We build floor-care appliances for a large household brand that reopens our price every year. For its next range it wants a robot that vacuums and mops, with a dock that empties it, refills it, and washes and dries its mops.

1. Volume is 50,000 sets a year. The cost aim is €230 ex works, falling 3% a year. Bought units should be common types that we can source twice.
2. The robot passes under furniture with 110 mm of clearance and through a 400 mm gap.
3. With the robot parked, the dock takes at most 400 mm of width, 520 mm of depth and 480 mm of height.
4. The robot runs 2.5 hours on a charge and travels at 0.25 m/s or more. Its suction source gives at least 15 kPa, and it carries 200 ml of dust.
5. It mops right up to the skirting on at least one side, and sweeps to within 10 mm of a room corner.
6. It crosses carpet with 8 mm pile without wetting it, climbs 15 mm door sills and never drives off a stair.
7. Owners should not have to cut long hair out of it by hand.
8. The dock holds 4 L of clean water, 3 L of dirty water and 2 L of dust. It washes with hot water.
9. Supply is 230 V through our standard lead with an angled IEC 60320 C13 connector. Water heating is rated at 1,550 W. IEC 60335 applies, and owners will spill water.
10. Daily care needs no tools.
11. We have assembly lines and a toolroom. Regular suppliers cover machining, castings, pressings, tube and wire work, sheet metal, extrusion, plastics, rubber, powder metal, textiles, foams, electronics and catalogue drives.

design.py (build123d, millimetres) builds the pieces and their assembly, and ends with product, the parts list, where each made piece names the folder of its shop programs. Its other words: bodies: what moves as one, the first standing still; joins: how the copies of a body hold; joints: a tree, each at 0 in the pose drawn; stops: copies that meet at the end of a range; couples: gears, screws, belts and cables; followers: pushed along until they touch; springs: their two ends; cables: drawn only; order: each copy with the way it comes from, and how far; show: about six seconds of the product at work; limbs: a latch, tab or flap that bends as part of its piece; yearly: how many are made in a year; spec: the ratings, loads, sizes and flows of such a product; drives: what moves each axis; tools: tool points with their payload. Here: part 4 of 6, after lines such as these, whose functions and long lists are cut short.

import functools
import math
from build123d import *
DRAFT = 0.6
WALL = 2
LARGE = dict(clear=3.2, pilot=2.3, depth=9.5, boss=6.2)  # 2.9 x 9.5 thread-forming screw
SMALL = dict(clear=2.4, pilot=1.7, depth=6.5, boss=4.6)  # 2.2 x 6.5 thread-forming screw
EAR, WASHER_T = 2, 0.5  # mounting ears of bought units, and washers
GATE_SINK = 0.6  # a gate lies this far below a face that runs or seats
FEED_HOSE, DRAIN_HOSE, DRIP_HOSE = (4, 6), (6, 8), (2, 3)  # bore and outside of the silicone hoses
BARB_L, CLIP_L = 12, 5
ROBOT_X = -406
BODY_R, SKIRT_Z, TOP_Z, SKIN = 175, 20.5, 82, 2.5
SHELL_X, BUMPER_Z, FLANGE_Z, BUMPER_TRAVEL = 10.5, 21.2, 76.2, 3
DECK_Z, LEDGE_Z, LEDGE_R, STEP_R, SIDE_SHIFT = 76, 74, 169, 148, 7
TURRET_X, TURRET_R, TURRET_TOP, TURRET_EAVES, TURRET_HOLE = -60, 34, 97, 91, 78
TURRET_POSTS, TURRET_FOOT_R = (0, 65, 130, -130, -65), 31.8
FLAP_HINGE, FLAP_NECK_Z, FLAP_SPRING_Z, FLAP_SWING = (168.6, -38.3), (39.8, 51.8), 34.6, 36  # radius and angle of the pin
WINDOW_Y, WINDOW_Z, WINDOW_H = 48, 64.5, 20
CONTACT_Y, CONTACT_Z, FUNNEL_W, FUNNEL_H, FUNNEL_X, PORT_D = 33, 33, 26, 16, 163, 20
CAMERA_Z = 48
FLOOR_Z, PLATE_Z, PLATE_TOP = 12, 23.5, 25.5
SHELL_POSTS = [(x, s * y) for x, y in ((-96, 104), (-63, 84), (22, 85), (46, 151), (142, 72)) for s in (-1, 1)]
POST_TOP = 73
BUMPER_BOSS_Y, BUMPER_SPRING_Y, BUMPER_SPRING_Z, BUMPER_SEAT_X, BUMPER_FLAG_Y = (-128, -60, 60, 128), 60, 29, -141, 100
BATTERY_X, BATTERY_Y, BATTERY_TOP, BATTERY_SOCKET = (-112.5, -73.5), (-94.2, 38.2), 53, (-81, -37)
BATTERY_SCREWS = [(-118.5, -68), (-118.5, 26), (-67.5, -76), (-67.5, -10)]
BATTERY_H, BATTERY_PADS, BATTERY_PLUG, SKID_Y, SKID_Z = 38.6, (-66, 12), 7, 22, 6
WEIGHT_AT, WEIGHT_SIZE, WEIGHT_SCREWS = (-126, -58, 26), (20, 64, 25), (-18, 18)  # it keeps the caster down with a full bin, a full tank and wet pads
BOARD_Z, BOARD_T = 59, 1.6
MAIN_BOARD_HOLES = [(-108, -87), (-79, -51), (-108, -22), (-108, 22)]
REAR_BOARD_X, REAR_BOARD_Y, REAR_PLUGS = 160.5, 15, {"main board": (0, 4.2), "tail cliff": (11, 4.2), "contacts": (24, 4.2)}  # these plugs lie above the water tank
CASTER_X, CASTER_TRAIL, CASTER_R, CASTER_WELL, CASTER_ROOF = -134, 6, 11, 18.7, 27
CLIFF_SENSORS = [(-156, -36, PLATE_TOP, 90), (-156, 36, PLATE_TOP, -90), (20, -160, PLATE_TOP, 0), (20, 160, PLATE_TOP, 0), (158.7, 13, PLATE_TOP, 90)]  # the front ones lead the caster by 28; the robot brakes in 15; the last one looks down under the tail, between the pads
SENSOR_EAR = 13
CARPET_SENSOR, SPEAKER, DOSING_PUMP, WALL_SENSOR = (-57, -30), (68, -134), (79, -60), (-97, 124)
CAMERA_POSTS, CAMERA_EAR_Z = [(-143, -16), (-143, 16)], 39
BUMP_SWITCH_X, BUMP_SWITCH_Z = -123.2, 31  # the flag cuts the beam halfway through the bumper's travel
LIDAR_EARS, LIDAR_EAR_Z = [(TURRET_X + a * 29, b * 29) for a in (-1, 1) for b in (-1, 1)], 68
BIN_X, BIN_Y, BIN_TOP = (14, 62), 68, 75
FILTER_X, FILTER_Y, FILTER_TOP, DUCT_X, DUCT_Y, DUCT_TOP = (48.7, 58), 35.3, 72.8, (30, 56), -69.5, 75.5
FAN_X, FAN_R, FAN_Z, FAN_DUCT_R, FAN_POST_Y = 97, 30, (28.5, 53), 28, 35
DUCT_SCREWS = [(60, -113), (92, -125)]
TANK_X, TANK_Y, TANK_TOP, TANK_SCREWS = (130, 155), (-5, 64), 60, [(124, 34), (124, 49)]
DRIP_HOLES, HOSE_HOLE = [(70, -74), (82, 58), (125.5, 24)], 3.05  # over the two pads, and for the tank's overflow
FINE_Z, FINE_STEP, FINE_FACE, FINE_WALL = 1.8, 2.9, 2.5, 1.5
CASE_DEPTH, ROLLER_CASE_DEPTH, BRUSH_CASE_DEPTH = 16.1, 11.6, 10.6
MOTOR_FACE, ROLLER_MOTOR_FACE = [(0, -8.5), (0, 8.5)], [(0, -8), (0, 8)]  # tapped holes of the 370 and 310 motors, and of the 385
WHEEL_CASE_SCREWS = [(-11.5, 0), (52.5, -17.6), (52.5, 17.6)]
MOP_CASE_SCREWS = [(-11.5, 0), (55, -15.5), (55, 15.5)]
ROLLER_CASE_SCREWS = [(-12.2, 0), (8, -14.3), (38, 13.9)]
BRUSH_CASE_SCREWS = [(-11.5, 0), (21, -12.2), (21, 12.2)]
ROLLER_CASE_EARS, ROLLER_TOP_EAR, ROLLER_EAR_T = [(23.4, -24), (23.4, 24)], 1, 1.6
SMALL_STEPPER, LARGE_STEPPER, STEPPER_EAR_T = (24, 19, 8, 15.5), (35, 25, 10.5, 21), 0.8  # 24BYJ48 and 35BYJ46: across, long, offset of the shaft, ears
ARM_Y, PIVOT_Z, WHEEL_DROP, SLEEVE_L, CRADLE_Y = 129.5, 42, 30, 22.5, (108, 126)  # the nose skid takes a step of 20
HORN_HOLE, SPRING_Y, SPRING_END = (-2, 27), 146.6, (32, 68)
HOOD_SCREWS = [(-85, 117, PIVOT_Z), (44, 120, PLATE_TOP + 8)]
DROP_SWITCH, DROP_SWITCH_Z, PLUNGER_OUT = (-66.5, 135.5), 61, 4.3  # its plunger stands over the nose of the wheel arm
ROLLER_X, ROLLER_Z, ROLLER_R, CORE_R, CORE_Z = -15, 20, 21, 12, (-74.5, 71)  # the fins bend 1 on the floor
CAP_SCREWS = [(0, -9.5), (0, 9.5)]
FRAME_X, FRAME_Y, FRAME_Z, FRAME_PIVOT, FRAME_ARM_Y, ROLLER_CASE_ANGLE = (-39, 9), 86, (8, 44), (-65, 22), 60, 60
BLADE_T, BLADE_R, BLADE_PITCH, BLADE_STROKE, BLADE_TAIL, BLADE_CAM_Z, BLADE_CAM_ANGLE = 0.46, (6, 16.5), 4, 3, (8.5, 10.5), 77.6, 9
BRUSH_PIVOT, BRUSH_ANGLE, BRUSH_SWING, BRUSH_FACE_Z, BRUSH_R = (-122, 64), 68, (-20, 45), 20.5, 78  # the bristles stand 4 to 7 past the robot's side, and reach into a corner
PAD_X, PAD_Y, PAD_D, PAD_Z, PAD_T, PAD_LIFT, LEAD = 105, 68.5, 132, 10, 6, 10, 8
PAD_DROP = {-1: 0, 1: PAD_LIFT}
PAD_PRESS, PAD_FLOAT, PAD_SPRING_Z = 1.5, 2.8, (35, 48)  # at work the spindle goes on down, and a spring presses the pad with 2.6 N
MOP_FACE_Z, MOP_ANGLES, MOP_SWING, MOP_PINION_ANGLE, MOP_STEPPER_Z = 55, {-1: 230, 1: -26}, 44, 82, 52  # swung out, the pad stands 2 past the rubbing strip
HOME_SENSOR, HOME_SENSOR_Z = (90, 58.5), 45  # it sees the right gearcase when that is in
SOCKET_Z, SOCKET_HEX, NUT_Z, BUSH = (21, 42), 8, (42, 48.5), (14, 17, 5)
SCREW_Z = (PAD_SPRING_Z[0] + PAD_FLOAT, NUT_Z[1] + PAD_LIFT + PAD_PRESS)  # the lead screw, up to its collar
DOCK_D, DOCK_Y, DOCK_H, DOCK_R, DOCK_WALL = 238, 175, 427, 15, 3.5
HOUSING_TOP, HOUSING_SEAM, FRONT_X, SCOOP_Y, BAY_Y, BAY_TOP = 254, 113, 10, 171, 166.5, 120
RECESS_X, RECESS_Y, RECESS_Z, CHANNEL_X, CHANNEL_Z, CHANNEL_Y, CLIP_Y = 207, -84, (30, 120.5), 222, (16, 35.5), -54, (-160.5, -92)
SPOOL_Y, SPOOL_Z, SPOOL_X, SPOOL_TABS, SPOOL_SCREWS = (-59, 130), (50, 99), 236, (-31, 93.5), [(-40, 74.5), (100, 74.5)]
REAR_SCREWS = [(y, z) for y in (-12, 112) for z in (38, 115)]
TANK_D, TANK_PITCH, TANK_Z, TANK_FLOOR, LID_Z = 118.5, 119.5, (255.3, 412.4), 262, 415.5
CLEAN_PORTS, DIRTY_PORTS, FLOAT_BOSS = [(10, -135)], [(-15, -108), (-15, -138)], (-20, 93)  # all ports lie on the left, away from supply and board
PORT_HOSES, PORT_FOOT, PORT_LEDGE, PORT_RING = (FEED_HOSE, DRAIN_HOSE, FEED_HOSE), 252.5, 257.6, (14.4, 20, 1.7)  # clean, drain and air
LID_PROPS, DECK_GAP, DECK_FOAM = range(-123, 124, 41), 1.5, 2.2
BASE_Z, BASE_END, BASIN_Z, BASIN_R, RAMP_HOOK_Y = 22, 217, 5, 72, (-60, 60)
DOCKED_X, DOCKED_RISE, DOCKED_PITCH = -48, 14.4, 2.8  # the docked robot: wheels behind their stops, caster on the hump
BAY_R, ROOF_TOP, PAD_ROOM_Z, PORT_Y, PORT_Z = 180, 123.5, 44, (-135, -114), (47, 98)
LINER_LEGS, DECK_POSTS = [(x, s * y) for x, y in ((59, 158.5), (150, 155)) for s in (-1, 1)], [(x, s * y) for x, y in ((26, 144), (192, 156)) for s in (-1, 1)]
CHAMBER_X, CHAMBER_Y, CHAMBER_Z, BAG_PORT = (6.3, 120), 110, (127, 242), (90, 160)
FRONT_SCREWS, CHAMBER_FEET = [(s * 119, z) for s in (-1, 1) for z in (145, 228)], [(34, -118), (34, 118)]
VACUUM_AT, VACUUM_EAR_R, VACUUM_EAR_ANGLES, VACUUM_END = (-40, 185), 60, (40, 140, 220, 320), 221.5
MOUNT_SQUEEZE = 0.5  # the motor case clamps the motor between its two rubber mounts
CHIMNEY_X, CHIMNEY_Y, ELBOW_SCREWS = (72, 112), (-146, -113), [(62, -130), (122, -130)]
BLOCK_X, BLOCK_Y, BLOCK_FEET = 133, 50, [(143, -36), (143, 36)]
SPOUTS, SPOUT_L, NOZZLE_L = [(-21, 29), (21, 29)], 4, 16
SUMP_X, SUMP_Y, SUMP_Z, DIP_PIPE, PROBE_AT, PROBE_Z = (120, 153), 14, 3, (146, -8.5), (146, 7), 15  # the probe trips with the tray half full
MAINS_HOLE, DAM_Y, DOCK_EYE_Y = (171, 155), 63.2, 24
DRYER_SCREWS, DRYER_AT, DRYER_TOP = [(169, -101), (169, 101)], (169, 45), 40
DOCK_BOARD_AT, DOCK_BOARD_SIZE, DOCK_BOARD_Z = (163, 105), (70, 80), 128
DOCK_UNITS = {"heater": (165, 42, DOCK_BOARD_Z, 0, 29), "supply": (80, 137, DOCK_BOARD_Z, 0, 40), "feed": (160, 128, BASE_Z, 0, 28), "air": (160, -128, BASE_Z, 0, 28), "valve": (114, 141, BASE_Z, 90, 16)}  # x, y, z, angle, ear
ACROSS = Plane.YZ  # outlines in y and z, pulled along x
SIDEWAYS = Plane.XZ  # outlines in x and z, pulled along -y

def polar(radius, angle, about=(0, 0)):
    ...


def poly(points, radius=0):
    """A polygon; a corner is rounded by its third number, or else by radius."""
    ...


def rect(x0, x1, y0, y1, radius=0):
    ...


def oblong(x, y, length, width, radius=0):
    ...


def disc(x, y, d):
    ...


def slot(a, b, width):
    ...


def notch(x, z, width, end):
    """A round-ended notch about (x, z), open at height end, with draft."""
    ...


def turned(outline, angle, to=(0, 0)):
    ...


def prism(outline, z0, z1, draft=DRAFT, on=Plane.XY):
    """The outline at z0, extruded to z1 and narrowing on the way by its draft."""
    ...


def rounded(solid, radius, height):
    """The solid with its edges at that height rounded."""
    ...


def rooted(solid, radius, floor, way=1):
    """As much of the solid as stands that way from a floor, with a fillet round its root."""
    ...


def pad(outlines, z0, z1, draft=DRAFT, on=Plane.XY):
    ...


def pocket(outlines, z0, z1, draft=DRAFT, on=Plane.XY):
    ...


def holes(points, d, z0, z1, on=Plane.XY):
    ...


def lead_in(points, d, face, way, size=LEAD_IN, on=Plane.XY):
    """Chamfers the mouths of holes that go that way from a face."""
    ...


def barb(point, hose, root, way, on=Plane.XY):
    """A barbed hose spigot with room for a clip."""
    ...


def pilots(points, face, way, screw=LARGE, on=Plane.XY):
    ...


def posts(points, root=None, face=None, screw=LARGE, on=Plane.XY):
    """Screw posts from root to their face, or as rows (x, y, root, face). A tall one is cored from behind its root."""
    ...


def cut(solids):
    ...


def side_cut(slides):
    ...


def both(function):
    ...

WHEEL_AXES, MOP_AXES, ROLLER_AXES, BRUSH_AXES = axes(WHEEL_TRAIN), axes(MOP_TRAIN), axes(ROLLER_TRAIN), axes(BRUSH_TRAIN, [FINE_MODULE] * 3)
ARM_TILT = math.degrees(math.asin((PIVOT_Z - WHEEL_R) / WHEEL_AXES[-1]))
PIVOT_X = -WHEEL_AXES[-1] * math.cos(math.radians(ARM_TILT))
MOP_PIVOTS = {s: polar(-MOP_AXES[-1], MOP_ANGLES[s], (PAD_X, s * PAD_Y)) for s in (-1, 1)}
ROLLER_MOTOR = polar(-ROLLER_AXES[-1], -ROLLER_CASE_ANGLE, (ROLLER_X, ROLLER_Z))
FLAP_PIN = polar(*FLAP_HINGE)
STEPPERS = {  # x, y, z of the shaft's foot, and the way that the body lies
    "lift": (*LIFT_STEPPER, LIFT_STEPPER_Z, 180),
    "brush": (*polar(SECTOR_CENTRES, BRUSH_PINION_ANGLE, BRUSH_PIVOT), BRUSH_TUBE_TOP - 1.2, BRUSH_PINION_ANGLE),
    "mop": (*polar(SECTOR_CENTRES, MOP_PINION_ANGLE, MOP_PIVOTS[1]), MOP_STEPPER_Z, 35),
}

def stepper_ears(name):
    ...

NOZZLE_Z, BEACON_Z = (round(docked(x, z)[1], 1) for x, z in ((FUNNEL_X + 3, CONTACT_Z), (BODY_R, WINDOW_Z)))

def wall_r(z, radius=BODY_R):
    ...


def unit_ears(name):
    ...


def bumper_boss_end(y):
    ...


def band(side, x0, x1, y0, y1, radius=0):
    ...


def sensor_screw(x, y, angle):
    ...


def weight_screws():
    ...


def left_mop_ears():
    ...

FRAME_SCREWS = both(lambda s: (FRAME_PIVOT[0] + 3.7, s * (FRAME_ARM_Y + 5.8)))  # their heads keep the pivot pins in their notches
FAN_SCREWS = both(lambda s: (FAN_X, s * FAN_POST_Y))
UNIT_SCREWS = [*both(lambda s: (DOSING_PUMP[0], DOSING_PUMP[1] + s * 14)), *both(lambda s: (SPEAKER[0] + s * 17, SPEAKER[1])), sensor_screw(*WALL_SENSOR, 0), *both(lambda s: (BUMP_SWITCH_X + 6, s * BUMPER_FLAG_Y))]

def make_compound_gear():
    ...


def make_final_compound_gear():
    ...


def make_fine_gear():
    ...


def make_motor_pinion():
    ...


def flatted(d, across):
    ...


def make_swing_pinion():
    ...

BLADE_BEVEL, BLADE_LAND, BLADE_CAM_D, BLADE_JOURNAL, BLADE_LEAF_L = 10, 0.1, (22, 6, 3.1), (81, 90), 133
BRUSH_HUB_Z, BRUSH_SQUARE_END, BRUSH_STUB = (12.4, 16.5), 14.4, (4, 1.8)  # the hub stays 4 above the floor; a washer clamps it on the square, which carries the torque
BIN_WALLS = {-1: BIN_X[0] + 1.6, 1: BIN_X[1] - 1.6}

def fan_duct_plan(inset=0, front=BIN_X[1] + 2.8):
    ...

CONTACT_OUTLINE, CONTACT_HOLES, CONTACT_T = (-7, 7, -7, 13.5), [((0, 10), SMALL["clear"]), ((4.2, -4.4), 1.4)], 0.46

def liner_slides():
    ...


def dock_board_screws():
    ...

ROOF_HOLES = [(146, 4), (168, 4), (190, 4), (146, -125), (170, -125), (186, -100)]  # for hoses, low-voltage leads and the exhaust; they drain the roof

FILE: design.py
def make_bay_liner(slides=True):
    end = RECESS_X - DOCK_WALL - 0.1
    with BuildPart() as liner:
        pad(disc(DOCKED_X, 0, 2 * BAY_R + 7.6) & rect(0, 200, -166.5, 166.5), BAY_TOP, BASE_Z)
        pad(rect(CHIMNEY_X[0] - 2, CHIMNEY_X[1] + 3.5, CHIMNEY_Y[0] - 3.5, CHIMNEY_Y[1] + 3.5, 5), BAY_TOP, PAD_ROOM_Z)
        pocket(disc(DOCKED_X, 0, 2 * BAY_R), BASE_Z, BAY_TOP)
        pad(rect(FRONT_X + DOCK_WALL + 0.5, end, -166.9, 166.9, 3), BAY_TOP, ROOF_TOP, 0)
        cut(prism(rect(*CHIMNEY_X, *CHIMNEY_Y, 3), ROOF_TOP, PAD_ROOM_Z + SKIN) - prism(disc(DOCKED_X, 0, 2 * BAY_R + 4.4), BASE_Z, 130, 2 * DRAFT))
        pocket(rect(110, 150, -BLOCK_Y - 0.3, BLOCK_Y + 0.3), 98.3, BASE_Z, -DRAFT)  # for the contact block
        pocket(both(lambda s: band(s, 58, 140, BLOCK_Y, 141)), PAD_ROOM_Z, BASE_Z, -DRAFT)  # room for the raised pads, the drying air, and the tray when it is lifted out
        wall = lambda r: prism(disc(DOCKED_X, 0, 2 * r), BASE_Z - 1, 130)
        leg = lambda x, y, d: slot((x, y), (x - 6, y - math.copysign(9, y)), d) if x < CHIMNEY_X[0] else disc(x, y, d)  # the front legs grow out of the wall
        add([prism(leg(*p, 15), BASE_Z, BAY_TOP, -DRAFT) - wall(BAY_R + 1.5) for p in LINER_LEGS])
        cut([prism(leg(*p, 10.4), BASE_Z + SKIN, ROOF_TOP, -DRAFT) - wall(BAY_R + 3.2) for p in LINER_LEGS])
        pad([disc(*p, LARGE["boss"] - 0.6) for p in LINER_LEGS], BASE_Z + SKIN, BASE_Z + 9)
        pad([disc(*p, 15) for p in DECK_POSTS], HOUSING_TOP - DOCK_WALL, ROOF_TOP, -DRAFT)
        pocket([disc(*p, 10.4) for p in DECK_POSTS], HOUSING_TOP - DOCK_WALL - SKIN, BAY_TOP, -DRAFT)
        pad([disc(*p, LARGE["boss"]) for p in DECK_POSTS], HOUSING_TOP - DOCK_WALL - SKIN, HOUSING_TOP - DOCK_WALL - 9)
        pilots(LINER_LEGS, BASE_Z, 1)
        pilots(DECK_POSTS, HOUSING_TOP - DOCK_WALL, -1)
        raised = CHAMBER_FEET + dock_board_screws() + unit_ears("heater") + unit_ears("supply")  # the electrics stand clear of the roof
        pad([disc(*p, LARGE["boss"]) for p in ELBOW_SCREWS + raised], BAY_TOP, ROOF_TOP - 10.5)
        pad([disc(*p, LARGE["boss"]) for p in raised], ROOF_TOP, DOCK_BOARD_Z)
        pad([oblong(DOCK_UNITS[name][0] + s * 15, DOCK_UNITS[name][1], 2, 30) for name in ("heater", "supply") for s in (-1, 1)], ROOF_TOP, DOCK_BOARD_Z)
        pilots(ELBOW_SCREWS, ROOF_TOP, -1)
        holes(raised, LARGE["pilot"], DOCK_BOARD_Z, ROOF_TOP - 9)
        pad(rect(112, 114, -90, 90), ROOF_TOP, CHAMBER_Z[0] + 1)
        pad(rect(113, end - 0.5, DAM_Y - 1, DAM_Y + 1), ROOF_TOP, DOCK_BOARD_Z - 0.5)  # dam between the wet side and the dry one
        pad(disc(*MAINS_HOLE, 13), ROOF_TOP, ROOF_TOP + 8)  # the mains cable has a hole of its own, with a collar
        pocket(disc(*MAINS_HOLE, 8.6), BAY_TOP, ROOF_TOP + 8)
        lead_in([MAINS_HOLE], 8.6, BAY_TOP, 1, 1)
        pad([rect(end - 9, end, y - 3.1, y + 3.1) for y, z in REAR_SCREWS if z > BAY_TOP / 2], BAY_TOP, REAR_SCREWS[1][1] - 3.1)
        pocket([rect(end - 7, end - 2, y - 1.2, y + 1.2) for y, z in REAR_SCREWS if z > BAY_TOP / 2], ROOF_TOP, BAY_TOP - 1.5, 2)
        holes(ROOF_HOLES, 18, BAY_TOP, ROOF_TOP)
        if slides:
            side_cut(liner_slides())
    return liner.part


def make_dock_seal():
    """Soft foam round the suction port. It follows the bay's wall, and the docked robot squeezes it by 30%."""
    frame = lambda grow: rect(-15 - grow, 18 + grow, PORT_Z[0] - grow, PORT_Z[1] + grow, 5 + grow)
    with BuildPart() as seal:
        pad(frame(4.5) - frame(0), 0, 8, 0)
    return seal.part


def make_contact_block():
    z, x = NOZZLE_Z, BLOCK_X
    with BuildPart() as block:
        pad(rect(-BLOCK_Y, BLOCK_Y, BASE_Z, 98, 1), x + DOCK_WALL, x, DRAFT, ACROSS)
        pad([rect(y - 7, y + 7, BASE_Z, BASE_Z + 2.45) for _, y in BLOCK_FEET], x + DOCK_WALL, x + 16, DRAFT, ACROSS)
        pocket([turned(notch(0, 0, LARGE["clear"], 12), -90, p) for p in BLOCK_FEET], BASE_Z, BASE_Z + 3, 0)
        pad(both(lambda s: disc(s * CONTACT_Y, z, 13)), x, x - 4, DRAFT, ACROSS)
        pocket(both(lambda s: disc(s * CONTACT_Y, z, 8.02)), x - 4, x + 0.8, DRAFT, ACROSS)
        pocket(both(lambda s: disc(s * CONTACT_Y, z, 9.4)), x + DOCK_WALL, x + 0.8, 3, ACROSS)
        pad(disc(0, z, 6.4), x, x - NOZZLE_L + 4.5, 3, ACROSS)  # refill nozzle, pointed to find the robot's valve
        pad(disc(0, z, 5.19), x - NOZZLE_L + 4.5, x - NOZZLE_L, 10, ACROSS)
        barb((0, z), FEED_HOSE, x + DOCK_WALL, 1, ACROSS)
        pocket(disc(0, z, 1.8), x - NOZZLE_L, x + DOCK_WALL + BARB_L, -DRAFT, ACROSS)
        pad([disc(*p, 6.4) for p in SPOUTS], x, x - SPOUT_L, 3, ACROSS)  # wash spouts, which end behind the tray
        pad([disc(*p, 9.4) for p in SPOUTS], x + DOCK_WALL, x + 7, 2, ACROSS)
        holes(SPOUTS, 2.2, x - SPOUT_L, x + 1, ACROSS)
        pocket([disc(*p, 4.25) for p in SPOUTS], x + 7, x + 1, DRAFT, ACROSS)  # their elbows cut their own thread
        posts(both(lambda s: (s * REAR_BOARD_Y, BEACON_Z)), x + DOCK_WALL, x + 10, SMALL, ACROSS)
        pocket([disc(y, BEACON_Z, 7) for y in (-CONTACT_Y, 0, CONTACT_Y, DOCK_EYE_Y)], x, x + DOCK_WALL, 5, ACROSS)  # for the beacon and its receiver
    return block.part


def make_dryer_duct():
    def plan(i, past):
        half = [(186 - i, 96 - i, 6 - i), (125 - past, 96 - i), (131 - past, 58 + i), (156.6 + i, 58 + i, 3 + i)]
        return poly(half + [(p[0], -p[1], *p[2:]) for p in half[::-1]])
    with BuildPart() as duct:
        pad(plan(0, 0), BASE_Z, DRYER_TOP)
        pad(slot(*DRYER_SCREWS, 9), BASE_Z, BASE_Z + WALL, 0)
        pocket(plan(WALL, 5), BASE_Z, DRYER_TOP - WALL)
        pad(both(lambda s: disc(DRYER_AT[0], DRYER_AT[1] + s * 34, LARGE["boss"])), DRYER_TOP - WALL, DRYER_TOP - 10.5)
        pilots(both(lambda s: (DRYER_AT[0], DRYER_AT[1] + s * 34)), DRYER_TOP, -1)
        pocket(oblong(*DRYER_AT, 19, 48, 2), DRYER_TOP - WALL, DRYER_TOP, 0)
        holes(DRYER_SCREWS, LARGE["clear"], BASE_Z, BASE_Z + WALL)
    return duct.part


def chamber_outline(inset=0):
    return rect(inset - CHAMBER_Y, CHAMBER_Y - inset, CHAMBER_Z[0] + inset, CHAMBER_Z[1] - inset, 10 - inset)


def vacuum_ears():
    return [polar(VACUUM_EAR_R, a, VACUUM_AT) for a in VACUUM_EAR_ANGLES]


def chamber_slides():
    return [("-Y", [prism(disc(*BAG_PORT, 30), CHAMBER_Y - 6, 170, -DRAFT, SIDEWAYS)])]


def make_bag_chamber(slides=True):
    x0, x1 = CHAMBER_X
    flange = FRONT_X + DOCK_WALL
    with BuildPart() as chamber:
        pad(chamber_outline(), flange, x1, DRAFT, ACROSS)
        pad(chamber_outline(), flange, x0, DRAFT, ACROSS)
        pad(rect(-CHAMBER_Y - 15, CHAMBER_Y + 15, DOCK_BOARD_Z - 0.5, CHAMBER_Z[1] - 6, 0.5), flange, flange + DOCK_WALL, DRAFT, ACROSS)
        pad(both(lambda s: rect(*sorted((s * (CHAMBER_Y - 8), s * (CHAMBER_Y + 14))), DOCK_BOARD_Z - 0.17, DOCK_BOARD_Z + 2.57)), flange + DOCK_WALL, 40, DRAFT, ACROSS)
        pocket([turned(notch(0, 0, LARGE["clear"], 12), -90, p) for p in CHAMBER_FEET], DOCK_BOARD_Z - 1, DOCK_BOARD_Z + 3, 0)
        pad([disc(*p, LARGE["boss"]) for p in FRONT_SCREWS], flange + DOCK_WALL, flange + 9, DRAFT, ACROSS)
        pilots(FRONT_SCREWS, flange, 1, LARGE, ACROSS)
        cut(ACROSS.location * rounded(prism(chamber_outline(DOCK_WALL), x0, x1 - DOCK_WALL), DOCK_WALL / 2, x1 - DOCK_WALL))
        posts(vacuum_ears(), x1, x1 + 7, LARGE, ACROSS)
        for s in (-1, 1):  # rails for the bag's collar
            z = BAG_PORT[1] + s * 22.2
            pad(poly([(y, z + s * dz) for y, dz in ((2.5 - CHAMBER_Y, 0), (7.6 - CHAMBER_Y, 0), (7.6 - CHAMBER_Y, -3), (10 - CHAMBER_Y, -3), (10 - CHAMBER_Y, 2.6), (2.5 - CHAMBER_Y, 2.6))]), x1 - DOCK_WALL, 66, DRAFT, ACROSS)
        pocket([oblong(VACUUM_AT[0] + 6 * k, VACUUM_AT[1], 3.6, 40 - 2 * k * k, 1.5) for k in range(-3, 4)], x1 - DOCK_WALL, x1, 0, ACROSS)
        if slides:
            side_cut(chamber_slides())
    return chamber.part


def make_panel_gasket():
    with BuildPart() as gasket:
        pad(chamber_outline(-2) - chamber_outline(6), 0, 4, 0)
    return gasket.part


def elbow_slides():
    return [("+Y", [prism(disc(*BAG_PORT, 30), CHAMBER_Y + 8, 70, -DRAFT, SIDEWAYS)])]


def make_dust_elbow(slides=True):
    plan = lambda i: rect(CHIMNEY_X[0] - 2.5 + i, CHIMNEY_X[1] + 2.5 - i, CHIMNEY_Y[0] - 2.5 + i, -CHAMBER_Y - 0.5 - i, 5 - i)
    with BuildPart() as elbow:
        pad(plan(0), ROOF_TOP, 182)
        pad(slot(*ELBOW_SCREWS, 9), ROOF_TOP, ROOF_TOP + WALL, 0)
        cut(rounded(prism(plan(SKIN), ROOF_TOP, 182 - SKIN), SKIN / 2, 182 - SKIN))
        holes(ELBOW_SCREWS, LARGE["clear"], ROOF_TOP, ROOF_TOP + WALL)
        if slides:
            side_cut(elbow_slides())
    return elbow.part


def make_port_seal():
    with BuildPart() as seal:
        pad(disc(0, 0, 38) - disc(0, 0, 30), 0, 2.5, 0)
    return seal.part


def make_motor_filter():
    with BuildPart() as mat:
        pad(oblong(0, 0, 64, 64, 4), 0, 4, 0)
    return mat.part


def make_motor_case():
    x = CHAMBER_X[1]
    with BuildPart() as case:
        pad(disc(*VACUUM_AT, 110), x + 9.5, VACUUM_END, DRAFT, ACROSS)
        pad(disc(*VACUUM_AT, 110), x + 9.5, x, DRAFT, ACROSS)
        pad([slot(p, VACUUM_AT, 10) for p in vacuum_ears()], x + 7, x + 9.5, 0, ACROSS)
        cut(ACROSS.location * rounded(prism(disc(*VACUUM_AT, 103.6), x, VACUUM_END - DOCK_WALL), DOCK_WALL / 2, VACUUM_END - DOCK_WALL))
        holes(vacuum_ears(), LARGE["clear"], x, x + 10, ACROSS)
        holes([polar(40, a, VACUUM_AT) for a in range(0, 360, 30)], 14, VACUUM_END - DOCK_WALL, VACUUM_END, ACROSS)  # exhaust
    return case.part


def make_motor_mount():
    with BuildPart() as mount:
        pad(disc(0, 0, 62) - oblong(0, 0, 40, 40, 8), 0, 5, 0)
    return mount.part


def tank_centre(k):
    return TANK_D / 2 + k * TANK_PITCH


def deck_ports():
    return [(tank_centre(k) + x, y) for k, ports in enumerate((CLEAN_PORTS, DIRTY_PORTS)) for x, y in ports]


def deck_outline(gap):
    """At that distance from the walls of the two housings."""
    half = [(FRONT_X + DOCK_WALL + gap, 167.4 - gap, 2 - gap), (45.3, 167.7 - gap), (56.7, 170.9 - gap), (HOUSING_SEAM, DOCK_Y - DOCK_WALL - gap), (DOCK_D - DOCK_WALL - gap, 170.2 - gap, DOCK_R - DOCK_WALL - gap)]
    return poly(half + [(p[0], -p[1], *p[2:]) for p in half[::-1]])


def make_tank_deck():
    top, under, (bore, ring, ring_t) = HOUSING_TOP, HOUSING_TOP - DOCK_WALL, PORT_RING
    spans = ((17, tank_centre(0) + 53.7, 165), (62, tank_centre(0) + 53.9, 168.4), (tank_centre(1) - 53.9, tank_centre(1) + 53.9, 168.4))
    plinths = lambda i: [rect(x0 + i, x1 - i, i - y, y - i, 11 - i) for x0, x1, y in spans]
    with BuildPart() as deck:
        pad(deck_outline(DECK_GAP), under, top, 0)
        add([rooted(rounded(prism(outline, top, TANK_FLOOR, 2), DOCK_WALL, TANK_FLOOR), DOCK_WALL / 2, top) & prism(deck_outline(DECK_GAP), top, TANK_FLOOR, 2) for outline in plinths(0)])
        cut([rounded(prism(outline, under, TANK_FLOOR - DOCK_WALL, 2), DOCK_WALL / 2, TANK_FLOOR - DOCK_WALL) for outline in plinths(3.2)])
        pad([disc(*p, 14) for p in DECK_POSTS], TANK_FLOOR - 1, under, 1)
        pocket([disc(*p, 9.4) for p in DECK_POSTS], TANK_FLOOR, under + 2.4, 1)
        holes(DECK_POSTS, LARGE["clear"], under, top)
        pad([disc(*p, 22.4) for p in deck_ports()], TANK_FLOOR - 1, PORT_FOOT)
        for port, hose in zip(deck_ports(), PORT_HOSES):
            barb(port, hose, PORT_FOOT, -1)
            pocket(disc(*port, hose[0] - 1.6), top + 1, PORT_FOOT - BARB_L)
        holes(deck_ports(), ring + 0.1, TANK_FLOOR, TANK_FLOOR - ring_t)
        holes(deck_ports(), 17.3, TANK_FLOOR, PORT_LEDGE)  # groove for an O-ring 14 x 2, closed by the port ring
        holes(deck_ports(), bore + 0.2, TANK_FLOOR, top + 1)
    return deck.part


def make_port_ring():
    bore, outside, thick = PORT_RING
    with BuildPart() as ring:
        pad(disc(0, 0, outside) - disc(0, 0, bore), 0, -thick, 0)
        pocket(rect(outside / 2 - GATE_SINK, outside, -outside, outside), 0, -thick, 0)  # flat for the gate
        lead_in([(0, 0)], bore, 0, -1, 1.1)
    return ring.part


# ================================================================ Bought parts and springs
def rods(*steps):
    """Round steps on the z axis: (diameter, from, to)."""
    add([prism(disc(0, 0, d), z0, z1, 0) for d, z0, z1 in steps])


def block(x0, x1, y0, y1, z0, z1, radius=0):
    pad(rect(x0, x1, y0, y1, radius), z0, z1, 0)


def ears(points, z, screw=LARGE, thick=EAR):
    """Mounting ears from the unit's middle out to each point."""
    pad([slot((0, 0), p, screw["boss"] + 1) for p in points], z, z + thick, 0)
    holes(points, screw["clear"], z, z + thick)


def make_screw(d, length, head, high):
    with BuildPart() as screw:
        rods((d, -length, 0), (head, 0, high))
        chamfer(screw.edges().sort_by(Axis.Z)[-1], high / 2.5)
    return screw.part


def make_pin(d, length, point=0):
    with BuildPart() as pin:
        rods((d, 0, length))
        if point:
            chamfer(pin.edges().filter_by(GeomType.CIRCLE), point)
    return pin.part


def make_ring(bore, outside, length):
    with BuildPart() as ring:
        pad(disc(0, 0, outside) - disc(0, 0, bore), 0, length, 0)
    return ring.part


WHEEL_COIL, BUMPER_COIL, BLADE_COIL, PAD_COIL = (1, 6.4), (0.5, 6), (0.4, 3.5), (0.45, 3.9)  # wire, outside


def make_spring(wire, outside, length):
    with BuildPart() as spring:
        pad(disc(0, 0, outside) - disc(0, 0, outside - 2 * wire), 0, length, 0)
    return spring.part


def make_blade_leaf():
    """One on each side presses the two blades together."""
    crests = [(BLADE_LEAF_L * (k / 12 - 0.5), (1.85, BLADE_T + 0.02)[k % 2]) for k in range(13)]
    with BuildPart() as leaf:
        pad(poly(crests + [(x, z + 0.15) for x, z in crests[::-1]]), -6.1, -9.3, 0, SIDEWAYS)
    return leaf.part


def flap_spring_tips():
    """One leg lies on the shell's wall, the other hooks behind the flap's neck."""
    return (*polar(wall_r(FLAP_SPRING_Z, BODY_R - SKIN) - 0.2, FLAP_HINGE[1] - 1.6), FLAP_SPRING_Z + 0.2), (*polar(7, -147.3, FLAP_PIN), FLAP_NECK_Z[0] + 3)


def make_flap_spring():
    (fixed, moving), top = flap_spring_tips(), FLAP_NECK_Z[0] - 0.2
    with BuildPart() as spring:
        pad(disc(*FLAP_PIN, 3.6), FLAP_SPRING_Z, top, 0)
        pad(slot(FLAP_PIN, fixed[:2], 0.4), FLAP_SPRING_Z, FLAP_SPRING_Z + 0.4, 0)
        pad(slot(FLAP_PIN, moving[:2], 0.4), top - 0.4, top, 0)
        pad(disc(*moving[:2], 0.38), top, moving[2], 0)
        holes([FLAP_PIN], 2.8, FLAP_SPRING_Z, top)
    return spring.part


def make_flap_pin():
    with BuildPart() as pin:
        rods((4, -0.8, 0), (2, 0, 25))
        chamfer(pin.edges().sort_by(Axis.Z)[-1], 0.3)
    return pin.part


def make_tank_elbow():
    with BuildPart() as elbow:
        rods((DRIP_HOSE[0] + 0.4, -7, -1.6), (HOSE_HOLE + 0.05, -1.6, 0), (4.4, 0, 5.4))
        pad(disc(0, 3.2, DRIP_HOSE[0] + 0.4), 0, 8, 0, ACROSS)
    return elbow.part


def make_clip():
    with BuildPart() as clip:
        pad(disc(0, 0, 7) - disc(0, 0, 3.2) - rect(0, 4, -1.3, 1.3), 0, 0.6, 0)
    return clip.part


def make_o_ring():
    with BuildPart() as ring:
        Torus(8, 1)
    return ring.part


def make_foot():
    with BuildPart() as foot:
        pad(disc(0, 0, 10), 0, -3, 15)
    return foot.part


def make_motor(d, length, boss, shaft, screw, encoder=False, face=MOTOR_FACE):
    with BuildPart() as motor:
        rods((d, -length, 0), (boss, 0, 1.4), (16, -length - 4, -length) if encoder else (7, -length - 1.2, -length))
        holes([(0, 0)], d - 7, -5, 4 - length)
        holes([(0, 0)], shaft + 0.1, 2, 1 - length)
        holes(face, screw, 0, -3.6)
    return motor.part


def make_rotor(d, length, shaft, end):
    with BuildPart() as rotor:
        rods((shaft, 1.2 - length, end), (d - 8, 4.3 - length, -5.3))
        chamfer(rotor.edges().sort_by(Axis.Z)[-1], 0.3)
    return rotor.part


def make_stepper(across, length, offset, ear):
    with BuildPart() as stepper:
        pad(disc(offset, 0, across), 0, -length, 0)
        pad(slot((offset, -ear), (offset, ear), 7), 0, -STEPPER_EAR_T, 0)
        rods((7.6, -3, 1.5))
        holes([(0, 0)], 5.1, 2, -6)
        holes(both(lambda s: (offset, s * ear)), LARGE["clear"], 0, -1)
    return stepper.part


def make_stepper_shaft():
    with BuildPart() as shaft:
        rods((5, -5.8, 1.7))
        pad(flatted(5, 3), 1.7, 8, 0)
    return shaft.part


def make_lead_screw():
    with BuildPart() as screw:
        rods((8, *SCREW_Z), (9.4, SCREW_Z[1], SCREW_Z[1] + 1.3))
        holes([(0, 0)], PAD_COIL[1] + 0.3, *PAD_SPRING_Z)
    return screw.part


def make_fan():
    z0, z1 = FAN_Z
    with BuildPart() as fan:
        rods((2 * FAN_R, z0, z1))
        pad(Pos(-FAN_X, 0) * fan_duct_plan(), z1 - 1.5, z1, 0)
        holes([(0, 0)], 2 * FAN_R - 3, z0 + 10, z1 - 1.5)
        holes([(0, 0)], 28, z1 - 2, z1)
        holes([(0, 0)], 4.1, z0 + 2, z1)
        pocket(turned(rect(20, 35, -8, 8), 62), z0 + 10, z1 - 2, 0)
    return fan.part


def make_impeller():
    z0, z1 = FAN_Z
    with BuildPart() as impeller:
        rods((4, z0 + 2.2, z0 + 14), (48, z0 + 10.5, z0 + 12))
        pad([turned(poly([(10, 0), (21, -10), (21.7, -9.3), (10.7, 0.7)]), a) for a in range(0, 360, 40)], z0 + 12, z1 - 3, 0)
    return impeller.part


def make_lidar_base():
    with BuildPart() as base:
        rods((66, 62, 73.5))
        pad([disc(0, 43, 26), oblong(0, 32, 20, 16)], 63, 73.5, 0)  # belt housing
        pad(disc(0, 43, 24), 63, 55, 0)  # motor
        ears([(x - TURRET_X, y) for x, y in LIDAR_EARS], LIDAR_EAR_Z - EAR)
        holes([(0, 0)], 25.1, 65, 74)
    return base.part


def make_lidar_head():
    with BuildPart() as head:
        rods((25, 65.2, 74), (56, 74, 91))
        pocket(both(lambda s: disc(s * 11, 86, 7)), -24, -30, 0, ACROSS)  # laser and receiver
    return head.part


def make_battery():
    with BuildPart() as pack:
        for y0, y1 in ((-65.4, -0.4), (0.4, 65.4)):  # 18650 cells
            pad([disc(a * 9.35, 18.8 + b * 9.35, 18.6) for a in (-1, 1) for b in (-1, 1)], y0, y1, 0, SIDEWAYS)
        add(rounded(prism(rect(-14, 14, -65.4, 65.4), 5, BATTERY_H, 0), 1, BATTERY_H))  # shrink sleeve, with the protection board on top
        pad(oblong(BATTERY_SOCKET[0] - sum(BATTERY_X) / 2, BATTERY_SOCKET[1] - sum(BATTERY_Y) / 2, BATTERY_PLUG, BATTERY_PLUG, 1), 33, BATTERY_H + 3, 0)  # blade plug
    return pack.part


def make_battery_socket():
    with BuildPart() as socket:
        block(-5.5, 5.5, -5.5, 5.5, 0.1, WALL, 2)
        block(-6.5, 6.5, -6.5, 6.5, WALL, WALL + 2.5, 2)
        pocket(oblong(0, 0, BATTERY_PLUG + 2, BATTERY_PLUG + 2, 1.5), 0, 3.5, 12)
    return socket.part


def make_camera():
    with BuildPart() as camera:
        block(-158, -149, -24, 24, CAMERA_EAR_Z, 56, 2)
        pad([slot(p, (-152, p[1]), 6) for p in CAMERA_POSTS], CAMERA_EAR_Z, CAMERA_EAR_Z + EAR, 0)
        holes(CAMERA_POSTS, SMALL["clear"], 30, 50)
        pad([disc(0, CAMERA_Z, 9), *both(lambda s: disc(s * 16, CAMERA_Z, 6))], -158, -163, 0, ACROSS)  # lens and lamps
    return camera.part


def make_cliff_sensor():
    with BuildPart() as sensor:
        block(-7, 7, -3.5, 3.5, -1.8, 8, 1)
        ears([(SENSOR_EAR, 0)], 6, SMALL)
        holes([(-3.5, 0), (3.5, 0)], 4, -1.8, 0)
    return sensor.part


def make_carpet_sensor():
    with BuildPart() as sensor:
        rods((14, -1.8, 8))
        ears([(SENSOR_EAR, 0)], 6, SMALL)
    return sensor.part


def make_wall_sensor():
    with BuildPart() as sensor:
        block(-8, 7.5, -4, 4, 0, 11, 1)
        ears([(SENSOR_EAR, 0)], 0, SMALL)
        pocket(both(lambda s: disc(s * 3.5, 7, 4)), -2, -5, 0, SIDEWAYS)
    return sensor.part


def make_home_sensor():
    with BuildPart() as sensor:
        block(-3.5, 7, -3, 3, 0, 8.5, 1)
        ears([(SENSOR_EAR, 0)], 0, SMALL)
        holes([(0, -1.3), (0, 1.3)], 1.8, 8.5, 7.5)
    return sensor.part


def make_bump_switch():
    with BuildPart() as switch:
        block(-11.3, 2, -3.3, 3.3, 0, 8)
        ears([(6, 0)], 0, SMALL)
        pocket(rect(-12, -6, -1.5, 1.5), 0, 8, 0)
    return switch.part

def make_drop_switch():
    with BuildPart() as switch:
        block(-4, 9, -2.9, 2.9, 0, 8)
        holes([(0, 0)], 2.5, 0, 5)
        ears([(SENSOR_EAR, 0)], 6, SMALL)
    return switch.part


def make_speaker():
    with BuildPart() as speaker:
        rods((26, -5, 2), (14, 2, 6))
        ears([(-17, 0), (17, 0)], 0, SMALL)
        pocket(disc(0, 0, 22), -5, -2.5, 60)
    return speaker.part


def make_dosing_pump():
    with BuildPart() as pump:
        rods((16, -5, 18))
        block(-9.5, 9.5, -9.5, 9.5, 18, 28, 4)
        pad([disc(*polar(5.5, a), 2.6) for a in (0, 120, 240)], 28, 31, 0)
        ears([(0, -14), (0, 14)], 0, SMALL)
    return pump.part


def make_refill_valve():
    with BuildPart() as valve:
        pad(disc(0, CONTACT_Z, 10.4), 161, 169.5, 0, ACROSS)
        pad(disc(163, 0, 3), CONTACT_Z, CONTACT_Z + 9, 0)
        holes([(0, CONTACT_Z)], 4.4, 163, 170, ACROSS)
        lead_in([(0, CONTACT_Z)], 4.4, 169.5, -1, 2.3, ACROSS)  # carries the panel's funnel on
    return valve.part


def make_filter():
    (x0, x1), floor = FILTER_X, PLATE_TOP + 1.6
    with BuildPart() as part:
        pad(poly([(x0, -FILTER_Y, 1.5), (x1, -FILTER_Y), (x1, FILTER_Y), (x0, FILTER_Y, 1.5)]), FILTER_TOP, floor)  # the frame wedges between the bin's guides and its seal
        pocket([poly([(x0 - 0.4, y - 1.6), (x1 - 2, y), (x0 - 0.4, y + 1.6)]) for y in range(-30, 31, 4)], floor + 2.4, FILTER_TOP - 2.8, 0)
    return part.part


def make_vacuum_motor():
    with BuildPart() as motor:
        rods((101, 5, 40), (64, 40, 94))
        pad(oblong(0, 0, 40, 40, 8), 94, 97, 0)  # keyed in its rubber mount
        holes([(0, 0)], 96, 7, 22)
        holes([(0, 0)], 34, 5, 8)
        holes([(0, 0)], 36, 45, 84)
        holes([(0, 0)], 8.1, 20, 91)
        holes([polar(41, a) for a in range(0, 360, 45)], 11, 20, 40)
    return motor.part


def make_vacuum_rotor():
    with BuildPart() as rotor:
        rods((8, 14, 90.7), (35, 45.3, 83.7), (90, 19, 21))
        pad([turned(poly([(18, 0), (40, -18), (40.8, -17), (18.8, 1)]), a) for a in range(0, 360, 45)], 19, 8, 0)
    return rotor.part


def make_water_heater():
    with BuildPart() as heater:
        block(-22, 22, -19, 19, 0, 92, 10)
        pad([disc(0, y, FEED_HOSE[0] + 0.6) for y in (-10, 0, 10)], 92, 100, 0)
        ears([(-29, 0), (29, 0)], 0)
    return heater.part


def make_power_supply():
    with BuildPart() as supply:
        block(-34, 34, -20, 20, 0, 84, 2)
        ears([(-40, 0), (40, 0)], 0)
    return supply.part


def make_dock_pump():
    with BuildPart() as pump:
        block(-22, -2, -14, 14, 0, 30, 3)
        pad(disc(0, 15, 27), -2, 22, 0, ACROSS)
        pad(both(lambda s: disc(-12, s * 7, FEED_HOSE[0] + 0.6)), 30, 38, 0)
        ears([(-28, 0), (28, 0)], 0)
    return pump.part


def make_diverter():
    with BuildPart() as valve:
        block(-10, 10, -10, 10, 0, 40, 2)
        pad([disc(*polar(5.5, a), FEED_HOSE[0] + 0.6) for a in (0, 120, 240)], 40, 47, 0)
        ears([(-16, 0), (16, 0)], 0)
    return valve.part


def make_dryer():
    with BuildPart() as dryer:
        block(-14, 14, -28, 28, 0, 20, 1)  # PTC heater
        pad(disc(0, 43, 58), -13, 13, 0, ACROSS)  # blower
        ears([(0, -34), (0, 34)], 0)
        pocket(oblong(0, 0, 22, 48, 2), 0, 18, 0)
        pocket(disc(0, 43, 34), 13, -6, 0, ACROSS)
        pocket(oblong(0, 0, 12, 20), 0, 40, 0)
    return dryer.part


def make_sprung_contact():
    with BuildPart() as contact:
        rods((8, -7, 4), (10, 4, 5), (5, 5, 21))  # the docked robot presses the pin in by 2.4 of its 4
        chamfer(contact.edges().sort_by(Axis.Z)[-1], 1.2)
    return contact.part


def make_mains_inlet():
    with BuildPart() as inlet:
        block(-12, 12, -15.7, 15.7, 0, 2, 2)
        block(-10, 10, -13.75, 13.75, -18, 0, 2)
        pad(oblong(0, 0, 19, 26, 4), -18, -27, 8)  # boot over the terminals
        pocket(poly([(-8, -12), (3, -12), (8, -7), (8, 7), (3, 12), (-8, 12)]), 2, -15, 0)  # IEC 60320 C14
        pad([oblong(x, y, 4, 2) for x, y in ((-2, -7), (-2, 7), (2, 0))], -15, -2, 0)
    return inlet.part


def make_dust_bag():
    (x0, x1), (z0, z1), z = CHAMBER_X, CHAMBER_Z, BAG_PORT[1]
    with BuildPart() as bag:
        pad(rect(11 - CHAMBER_Y, CHAMBER_Y - 6, z0 + 4.7, z1 - 5, 12), x0 + 4, x1 - 8, 0, ACROSS)
        pocket(rect(11.8 - CHAMBER_Y, CHAMBER_Y - 6.8, z0 + 5.5, z1 - 5.8, 11.2), x0 + 4.8, x1 - 8.8, 0, ACROSS)
        pad([rect(62, x1 - DOCK_WALL - 0.1, z - 22, z + 22, 4), rect(x0 + 1.3, 63, z - 8, z + 8)], CHAMBER_Y - 7.4, CHAMBER_Y - 4.8, 0, SIDEWAYS)  # collar with its pull tab
        pad(disc(*BAG_PORT, 33), CHAMBER_Y - 11.5, CHAMBER_Y - 7, 0, SIDEWAYS)
        holes([BAG_PORT], 30, CHAMBER_Y - 13, CHAMBER_Y, SIDEWAYS)
    return bag.part


def make_float(stem=False):
    """The magnet closes the reed switch in the deck only while all is well, so a missing tank or a broken lead stops the wash.
    In the clean tank a pivoted float holds it down while there is water; in the dirty one a stem float lifts it off when the tank is full."""
    with BuildPart() as cage:
        rods((22, -7, 16), *[(8, 16, 85), (24, 85, 112)] * stem)
        if not stem:
            block(8, 40, -9, 9, -5, 14, 3)  # the float's arm
        ears([(0, -17)], 0)
        for z in (4, 92):
            pocket([oblong(0, 0, 30, 5), oblong(0, 5, 5, 20)], z, z + 8, 0)
    return cage.part


def make_deck_seal():
    """Spilled water runs off over it and down the outside."""
    with BuildPart() as seal:
        pad(deck_outline(DECK_GAP - DECK_FOAM) - deck_outline(DECK_GAP), HOUSING_TOP - DOCK_WALL, HOUSING_TOP, 0)
    return seal.part


def make_hose_clip(hose):
    """It squeezes the hose on the spigot behind the barb."""
    return make_ring(hose[1] + 0.1, hose[1] + 1.1, CLIP_L)


def make_hose_elbow():
    with BuildPart() as elbow:
        rods((5, -5, 0), (7, 0, 7))
        pad(disc(0, 3.5, FEED_HOSE[0] + 0.6), 0, -BARB_L - 3, 0, SIDEWAYS)
        pad(disc(0, 3.5, FEED_HOSE[1] + 0.9), -4.5, -4.5 - CLIP_L, 0, SIDEWAYS)  # clip
        holes([(0, 0)], 2.4, -5, 4.5)
        holes([(0, 3.5)], 2.2, 0, -BARB_L - 3, SIDEWAYS)
    return elbow.part


def make_level_probe():
    with BuildPart() as probe:
        rods((8, -SKIN, 0), (10, 0, 5))
        pad(both(lambda s: disc(s * 2.5, 0, 1.6)), -SKIN, PROBE_Z - BASE_Z - SKIN, 0)
    return probe.part


def make_reed_switch():
    with BuildPart() as switch:
        block(-3.5, 3.5, -11.5, 11.5, -6, 0, 1)
    return switch.part


def make_tank_valve():
    with BuildPart() as valve:
        rods((10.4, TANK_Z[0] + 0.7, TANK_FLOOR + DOCK_WALL), (15, TANK_FLOOR + DOCK_WALL, TANK_FLOOR + 12))
        holes([(0, 0)], 5, 250, 280)
    return valve.part


# ================================================================ Where everything lies
ROBOT = Pos(ROBOT_X, 0, 0)
SIDES, NAMES = (-1, 1), {-1: "left", 1: "right"}


def facing(origin, z_dir, x_dir=None):
    return Plane(origin, x_dir=x_dir, z_dir=z_dir).location


def spot(place, x=0, y=0, z=0):
    return [round(v, 3) for v in (place * Pos(x, y, z)).position]


def way(place, x=0, y=0, z=1):
    return [round(v, 5) for v in (place * Pos(x, y, z)).position - place.position]


def leaning(point, about_x, about_y):
    """On a drafted wall through that point."""
    return Pos(*point) * Rot(about_x, about_y, 0) * Pos(0, 0, -point[2])


FLIP = Rot(180, 0, 0)
ARMS = {s: ROBOT * facing((PIVOT_X, s * ARM_Y, PIVOT_Z), (0, s, 0), (math.cos(math.radians(ARM_TILT)), 0, -math.sin(math.radians(ARM_TILT)))) for s in SIDES}
AXLES = {s: ARMS[s] * Pos(WHEEL_AXES[3], 0, 0) for s in SIDES}
MOPS = {s: ROBOT * Pos(*MOP_PIVOTS[s], MOP_FACE_Z) * Rot(0, 0, MOP_ANGLES[s]) for s in SIDES}
PADS = {s: ROBOT * Pos(PAD_X, s * PAD_Y, 0) for s in SIDES}
SPINDLES = {s: PADS[s] * Pos(0, 0, -PAD_DROP[s]) for s in SIDES}
BOXES = [*ARMS.values(), *MOPS.values()]
BRUSH = ROBOT * facing((*BRUSH_PIVOT, BRUSH_FACE_Z), (0, 0, -1), (*polar(1, BRUSH_ANGLE), 0))
ROLLER_BOX = ROBOT * facing((ROLLER_MOTOR[0], -FRAME_Y, ROLLER_MOTOR[1]), (0, -1, 0), (math.cos(math.radians(ROLLER_CASE_ANGLE)), 0, -math.sin(math.radians(ROLLER_CASE_ANGLE))))
ROLLER = ROBOT * facing((ROLLER_X, 0, ROLLER_Z), (0, 1, 0), (1, 0, 0))
BLADES = ROLLER * facing((0, 0, 0), (0, 1, 0), (0, 0, 1))
CASTER = ROBOT * Pos(CASTER_X, 0, 0)
CASTER_AXLE = CASTER * facing((CASTER_TRAIL, 0, CASTER_R), (0, 1, 0))
STEPPER_AT = {name: ROBOT * Pos(x, y, z) * Rot(0, 0, angle) for name, (x, y, z, angle) in STEPPERS.items()}
TANKS = [Pos(tank_centre(k), 0, 0) for k in (0, 1)]
VACUUM = ACROSS.location * Pos(*VACUUM_AT, CHAMBER_X[1])
VACUUM_MOTOR = VACUUM * Pos(0, 0, -MOUNT_SQUEEZE)
DECK_CLIPS = [Pos(*p, PORT_FOOT - 2 - CLIP_L) for p in deck_ports()]
UNIT_AT = {name: Pos(x, y, z) * Rot(0, 0, angle) for name, (x, y, z, angle, _) in DOCK_UNITS.items()}
FLOAT_AT, REEDS = ([place * Pos(FLOAT_BOSS[0], FLOAT_BOSS[1] + 17, z) for place in TANKS] for z in (TANK_FLOOR + DOCK_WALL + 9, TANK_FLOOR - DOCK_WALL))
HORNS = {s: spot(ARMS[s], HORN_HOLE[0], -s * HORN_HOLE[1], CASE_DEPTH + WALL / 2) for s in SIDES}
WHEEL_SPRINGS = {s: ([HORNS[s][0] + 4.7, s * SPRING_Y, HORNS[s][2]], [ROBOT_X + SPRING_END[0], s * SPRING_Y, HORNS[s][2]]) for s in SIDES}
WHEEL_SPRING_L = WHEEL_SPRINGS[1][1][0] - WHEEL_SPRINGS[1][0][0]
BUMPER_SPRING_L = BUMPER_SEAT_X - bumper_boss_end(BUMPER_SPRING_Y) - 0.1
BUMPER_SPRINGS = {s: ROBOT * facing((BUMPER_SEAT_X, s * BUMPER_SPRING_Y, BUMPER_SPRING_Z), (-1, 0, 0)) for s in SIDES}
DROP_SWITCHES = {s: ROBOT * Pos(DROP_SWITCH[0], s * DROP_SWITCH[1], DROP_SWITCH_Z) * Rot(0, 0, -s * 90) for s in SIDES}
PLUNGERS = {s: place * Pos(0, 0, -PLUNGER_OUT) for s, place in DROP_SWITCHES.items()}  # out while the wheels carry the robot
BLADE_SPRING, BLADE_SPRING_L = ROLLER * Pos(7.8, 0, CORE_Z[0]), 12
INLET_FLAP, BIN_FLAP = leaning((BIN_WALLS[-1], 0, BIN_TOP), 0, -DRAFT) * ACROSS.location, leaning((0, -BIN_Y, BIN_TOP), DRAFT, 0) * SIDEWAYS.location


def heads(place, points, z, flip=False):
    """Screws whose heads bear at z."""
    return [place * Pos(p[0], p[1], z) * (FLIP if flip else Pos()) for p in points]


FROM_BACK, DOCK = ACROSS.location, Pos()
LARGE_SCREWS = {
    "shell": heads(ROBOT, SHELL_POSTS, POST_TOP + WALL),
    "hoods": [ROBOT * Pos(x, s * y, z + WALL) for s in SIDES for x, y, z in HOOD_SCREWS],
    "frame pivots": heads(ROBOT, FRAME_SCREWS, FRAME_PIVOT[1] + 1.7),
    **{f"{name} stepper": heads(ROBOT, stepper_ears(name), STEPPERS[name][2]) for name in STEPPERS},
    "left mop": heads(ROBOT, left_mop_ears(), MOP_FACE_Z + CASE_DEPTH + WALL),
    "fan duct": heads(ROBOT, FAN_SCREWS, FAN_Z[1] + 2.5 + WALL),
    "emptying duct": heads(ROBOT, DUCT_SCREWS, HOOD_SCREWS[1][2] + WALL),
    "water tank": heads(ROBOT, TANK_SCREWS, TANK_TOP + 1.6),
    "lidar": heads(ROBOT, LIDAR_EARS, LIDAR_EAR_Z - EAR, True),
    "battery cover": heads(ROBOT, BATTERY_SCREWS, FLOOR_Z - WALL, True),
    **{f"{NAMES[s]} wheel": heads(AXLES[s], [(0, 0)], -15, True) for s in SIDES},
    **{f"{NAMES[s]} holder": heads(SPINDLES[s], [(0, 0)], SOCKET_Z[0] + 7.6) for s in SIDES},
    "block": heads(DOCK, BLOCK_FEET, BASE_Z + 2.4),
    "dryer duct": heads(DOCK, DRYER_SCREWS, BASE_Z + WALL),
    "dryer": heads(DOCK, both(lambda s: (DRYER_AT[0], DRYER_AT[1] + s * 34)), DRYER_TOP + EAR),
    **{name: heads(DOCK, unit_ears(name), DOCK_UNITS[name][2] + EAR) for name in DOCK_UNITS},
    "liner": heads(DOCK, LINER_LEGS, BASE_Z - DOCK_WALL, True),
    "chamber": heads(DOCK, CHAMBER_FEET, DOCK_BOARD_Z + 2.4),
    "elbow": heads(DOCK, ELBOW_SCREWS, ROOF_TOP + WALL),
    "dock board": heads(DOCK, dock_board_screws(), DOCK_BOARD_Z + BOARD_T),
    "motor case": heads(FROM_BACK, vacuum_ears(), CHAMBER_X[1] + 9.5),
    "spool": heads(FROM_BACK, SPOOL_SCREWS, RECESS_X - DOCK_WALL, True),
    "rear housing": heads(FROM_BACK, REAR_SCREWS, RECESS_X),
    "front housing": heads(FROM_BACK, FRONT_SCREWS, FRONT_X, True),
    "deck": heads(DOCK, DECK_POSTS, HOUSING_TOP - DOCK_WALL + 2.4),
    **{f"float {k}": heads(place, [(0, -17)], EAR) for k, place in enumerate(FLOAT_AT)},
}
SMALL_SCREWS = {
    **{f"{NAMES[s]} arm lid": heads(ARMS[s], WHEEL_CASE_SCREWS, CASE_DEPTH + WALL) for s in SIDES},
    **{f"{NAMES[s]} mop lid": heads(MOPS[s], MOP_CASE_SCREWS, CASE_DEPTH + WALL) for s in SIDES},
    "roller lid": heads(ROLLER_BOX, ROLLER_CASE_SCREWS, ROLLER_CASE_DEPTH + WALL),
    "roller case": heads(ROLLER_BOX, ROLLER_CASE_EARS, ROLLER_EAR_T),
    "drive cap": heads(ROLLER, CAP_SCREWS, CORE_Z[0] - 2.5, True),
    "idle cap": heads(ROLLER, CAP_SCREWS, CORE_Z[1] + 2.5),
    "home sensor": heads(ROBOT, [sensor_screw(*HOME_SENSOR, -90)], HOME_SENSOR_Z + EAR),
    "brush lid": heads(BRUSH, BRUSH_CASE_SCREWS, BRUSH_CASE_DEPTH + FINE_WALL),
    "side brush": heads(BRUSH, [(BRUSH_AXES[3], 0)], BRUSH_SQUARE_END + WASHER_T),
    "main board": heads(ROBOT, MAIN_BOARD_HOLES, BOARD_Z + BOARD_T + WASHER_T),
    "camera": heads(ROBOT, CAMERA_POSTS, CAMERA_EAR_Z + EAR),
    "units": heads(ROBOT, UNIT_SCREWS, BUMP_SWITCH_Z + EAR),
    "floor sensors": [ROBOT * Pos(*sensor_screw(x, y, angle), z + 6 + EAR) for x, y, z, angle in CLIFF_SENSORS + [(*CARPET_SENSOR, FLOOR_Z + WALL, 90)]],
    "drop switches": heads(ROBOT, both(lambda s: sensor_screw(DROP_SWITCH[0], s * DROP_SWITCH[1], -s * 90)), DROP_SWITCH_Z + 6 + EAR),
    "turret": heads(ROBOT, [polar(TURRET_FOOT_R, a, (TURRET_X, 0)) for a in TURRET_POSTS if a % 130 == 0], DECK_Z, True),
    "bumper rim": heads(ROBOT, [(bumper_boss_end(y) - 2.6, y) for y in BUMPER_BOSS_Y], BUMPER_Z, True),
    "contacts": heads(ROBOT * FROM_BACK, both(lambda s: (s * CONTACT_Y, CONTACT_Z + 10)), FUNNEL_X - 0.5 - CONTACT_T, True),
    "receiver board": heads(ROBOT * FROM_BACK, both(lambda s: (s * REAR_BOARD_Y, WINDOW_Z)), REAR_BOARD_X, True),
    "beacon board": heads(FROM_BACK, both(lambda s: (s * REAR_BOARD_Y, BEACON_Z)), BLOCK_X + 10 + BOARD_T),
}
# The motor screws have a thread-locking patch
M3_SCREWS = {f"{name} motor": heads(place, MOTOR_FACE, WALL) for name, place in zip(("left wheel", "right wheel", "left mop", "right mop"), BOXES)}
M3_SCREWS["counterweight"] = heads(ROBOT, weight_screws(), WEIGHT_AT[2] - WALL, True)
M25_SCREWS, M2_SCREWS = {"roller motor": heads(ROLLER_BOX, ROLLER_MOTOR_FACE, WALL)}, {"brush motor": heads(BRUSH, MOTOR_FACE, FINE_WALL)}
SCREWS = {"Large screw": LARGE_SCREWS, "Small screw": SMALL_SCREWS, "Motor screw": M3_SCREWS, "Roller motor screw": M25_SCREWS, "Brush motor screw": M2_SCREWS}
WASHERS = [place * Pos(0, 0, -WASHER_T) for group in ("main board", "side brush") for place in SMALL_SCREWS[group]]


def every(groups):
    return [place for places in groups.values() for place in places]


if __name__ == "__main__":
    large, small, motor_screw, roller_screw, brush_screw = make_screw(2.9, 9.5, 5.5, 2.4), make_screw(2.2, 6.5, 4.2, 1.8), make_screw(3, 5, 5.6, 2.4), make_screw(2.5, 5, 5, 2.1), make_screw(2, 4, 4, 1.6)
    compound, final_compound, fine, pinion, swing_pinion = make_compound_gear(), make_final_compound_gear(), make_fine_gear(), make_motor_pinion(), make_swing_pinion()
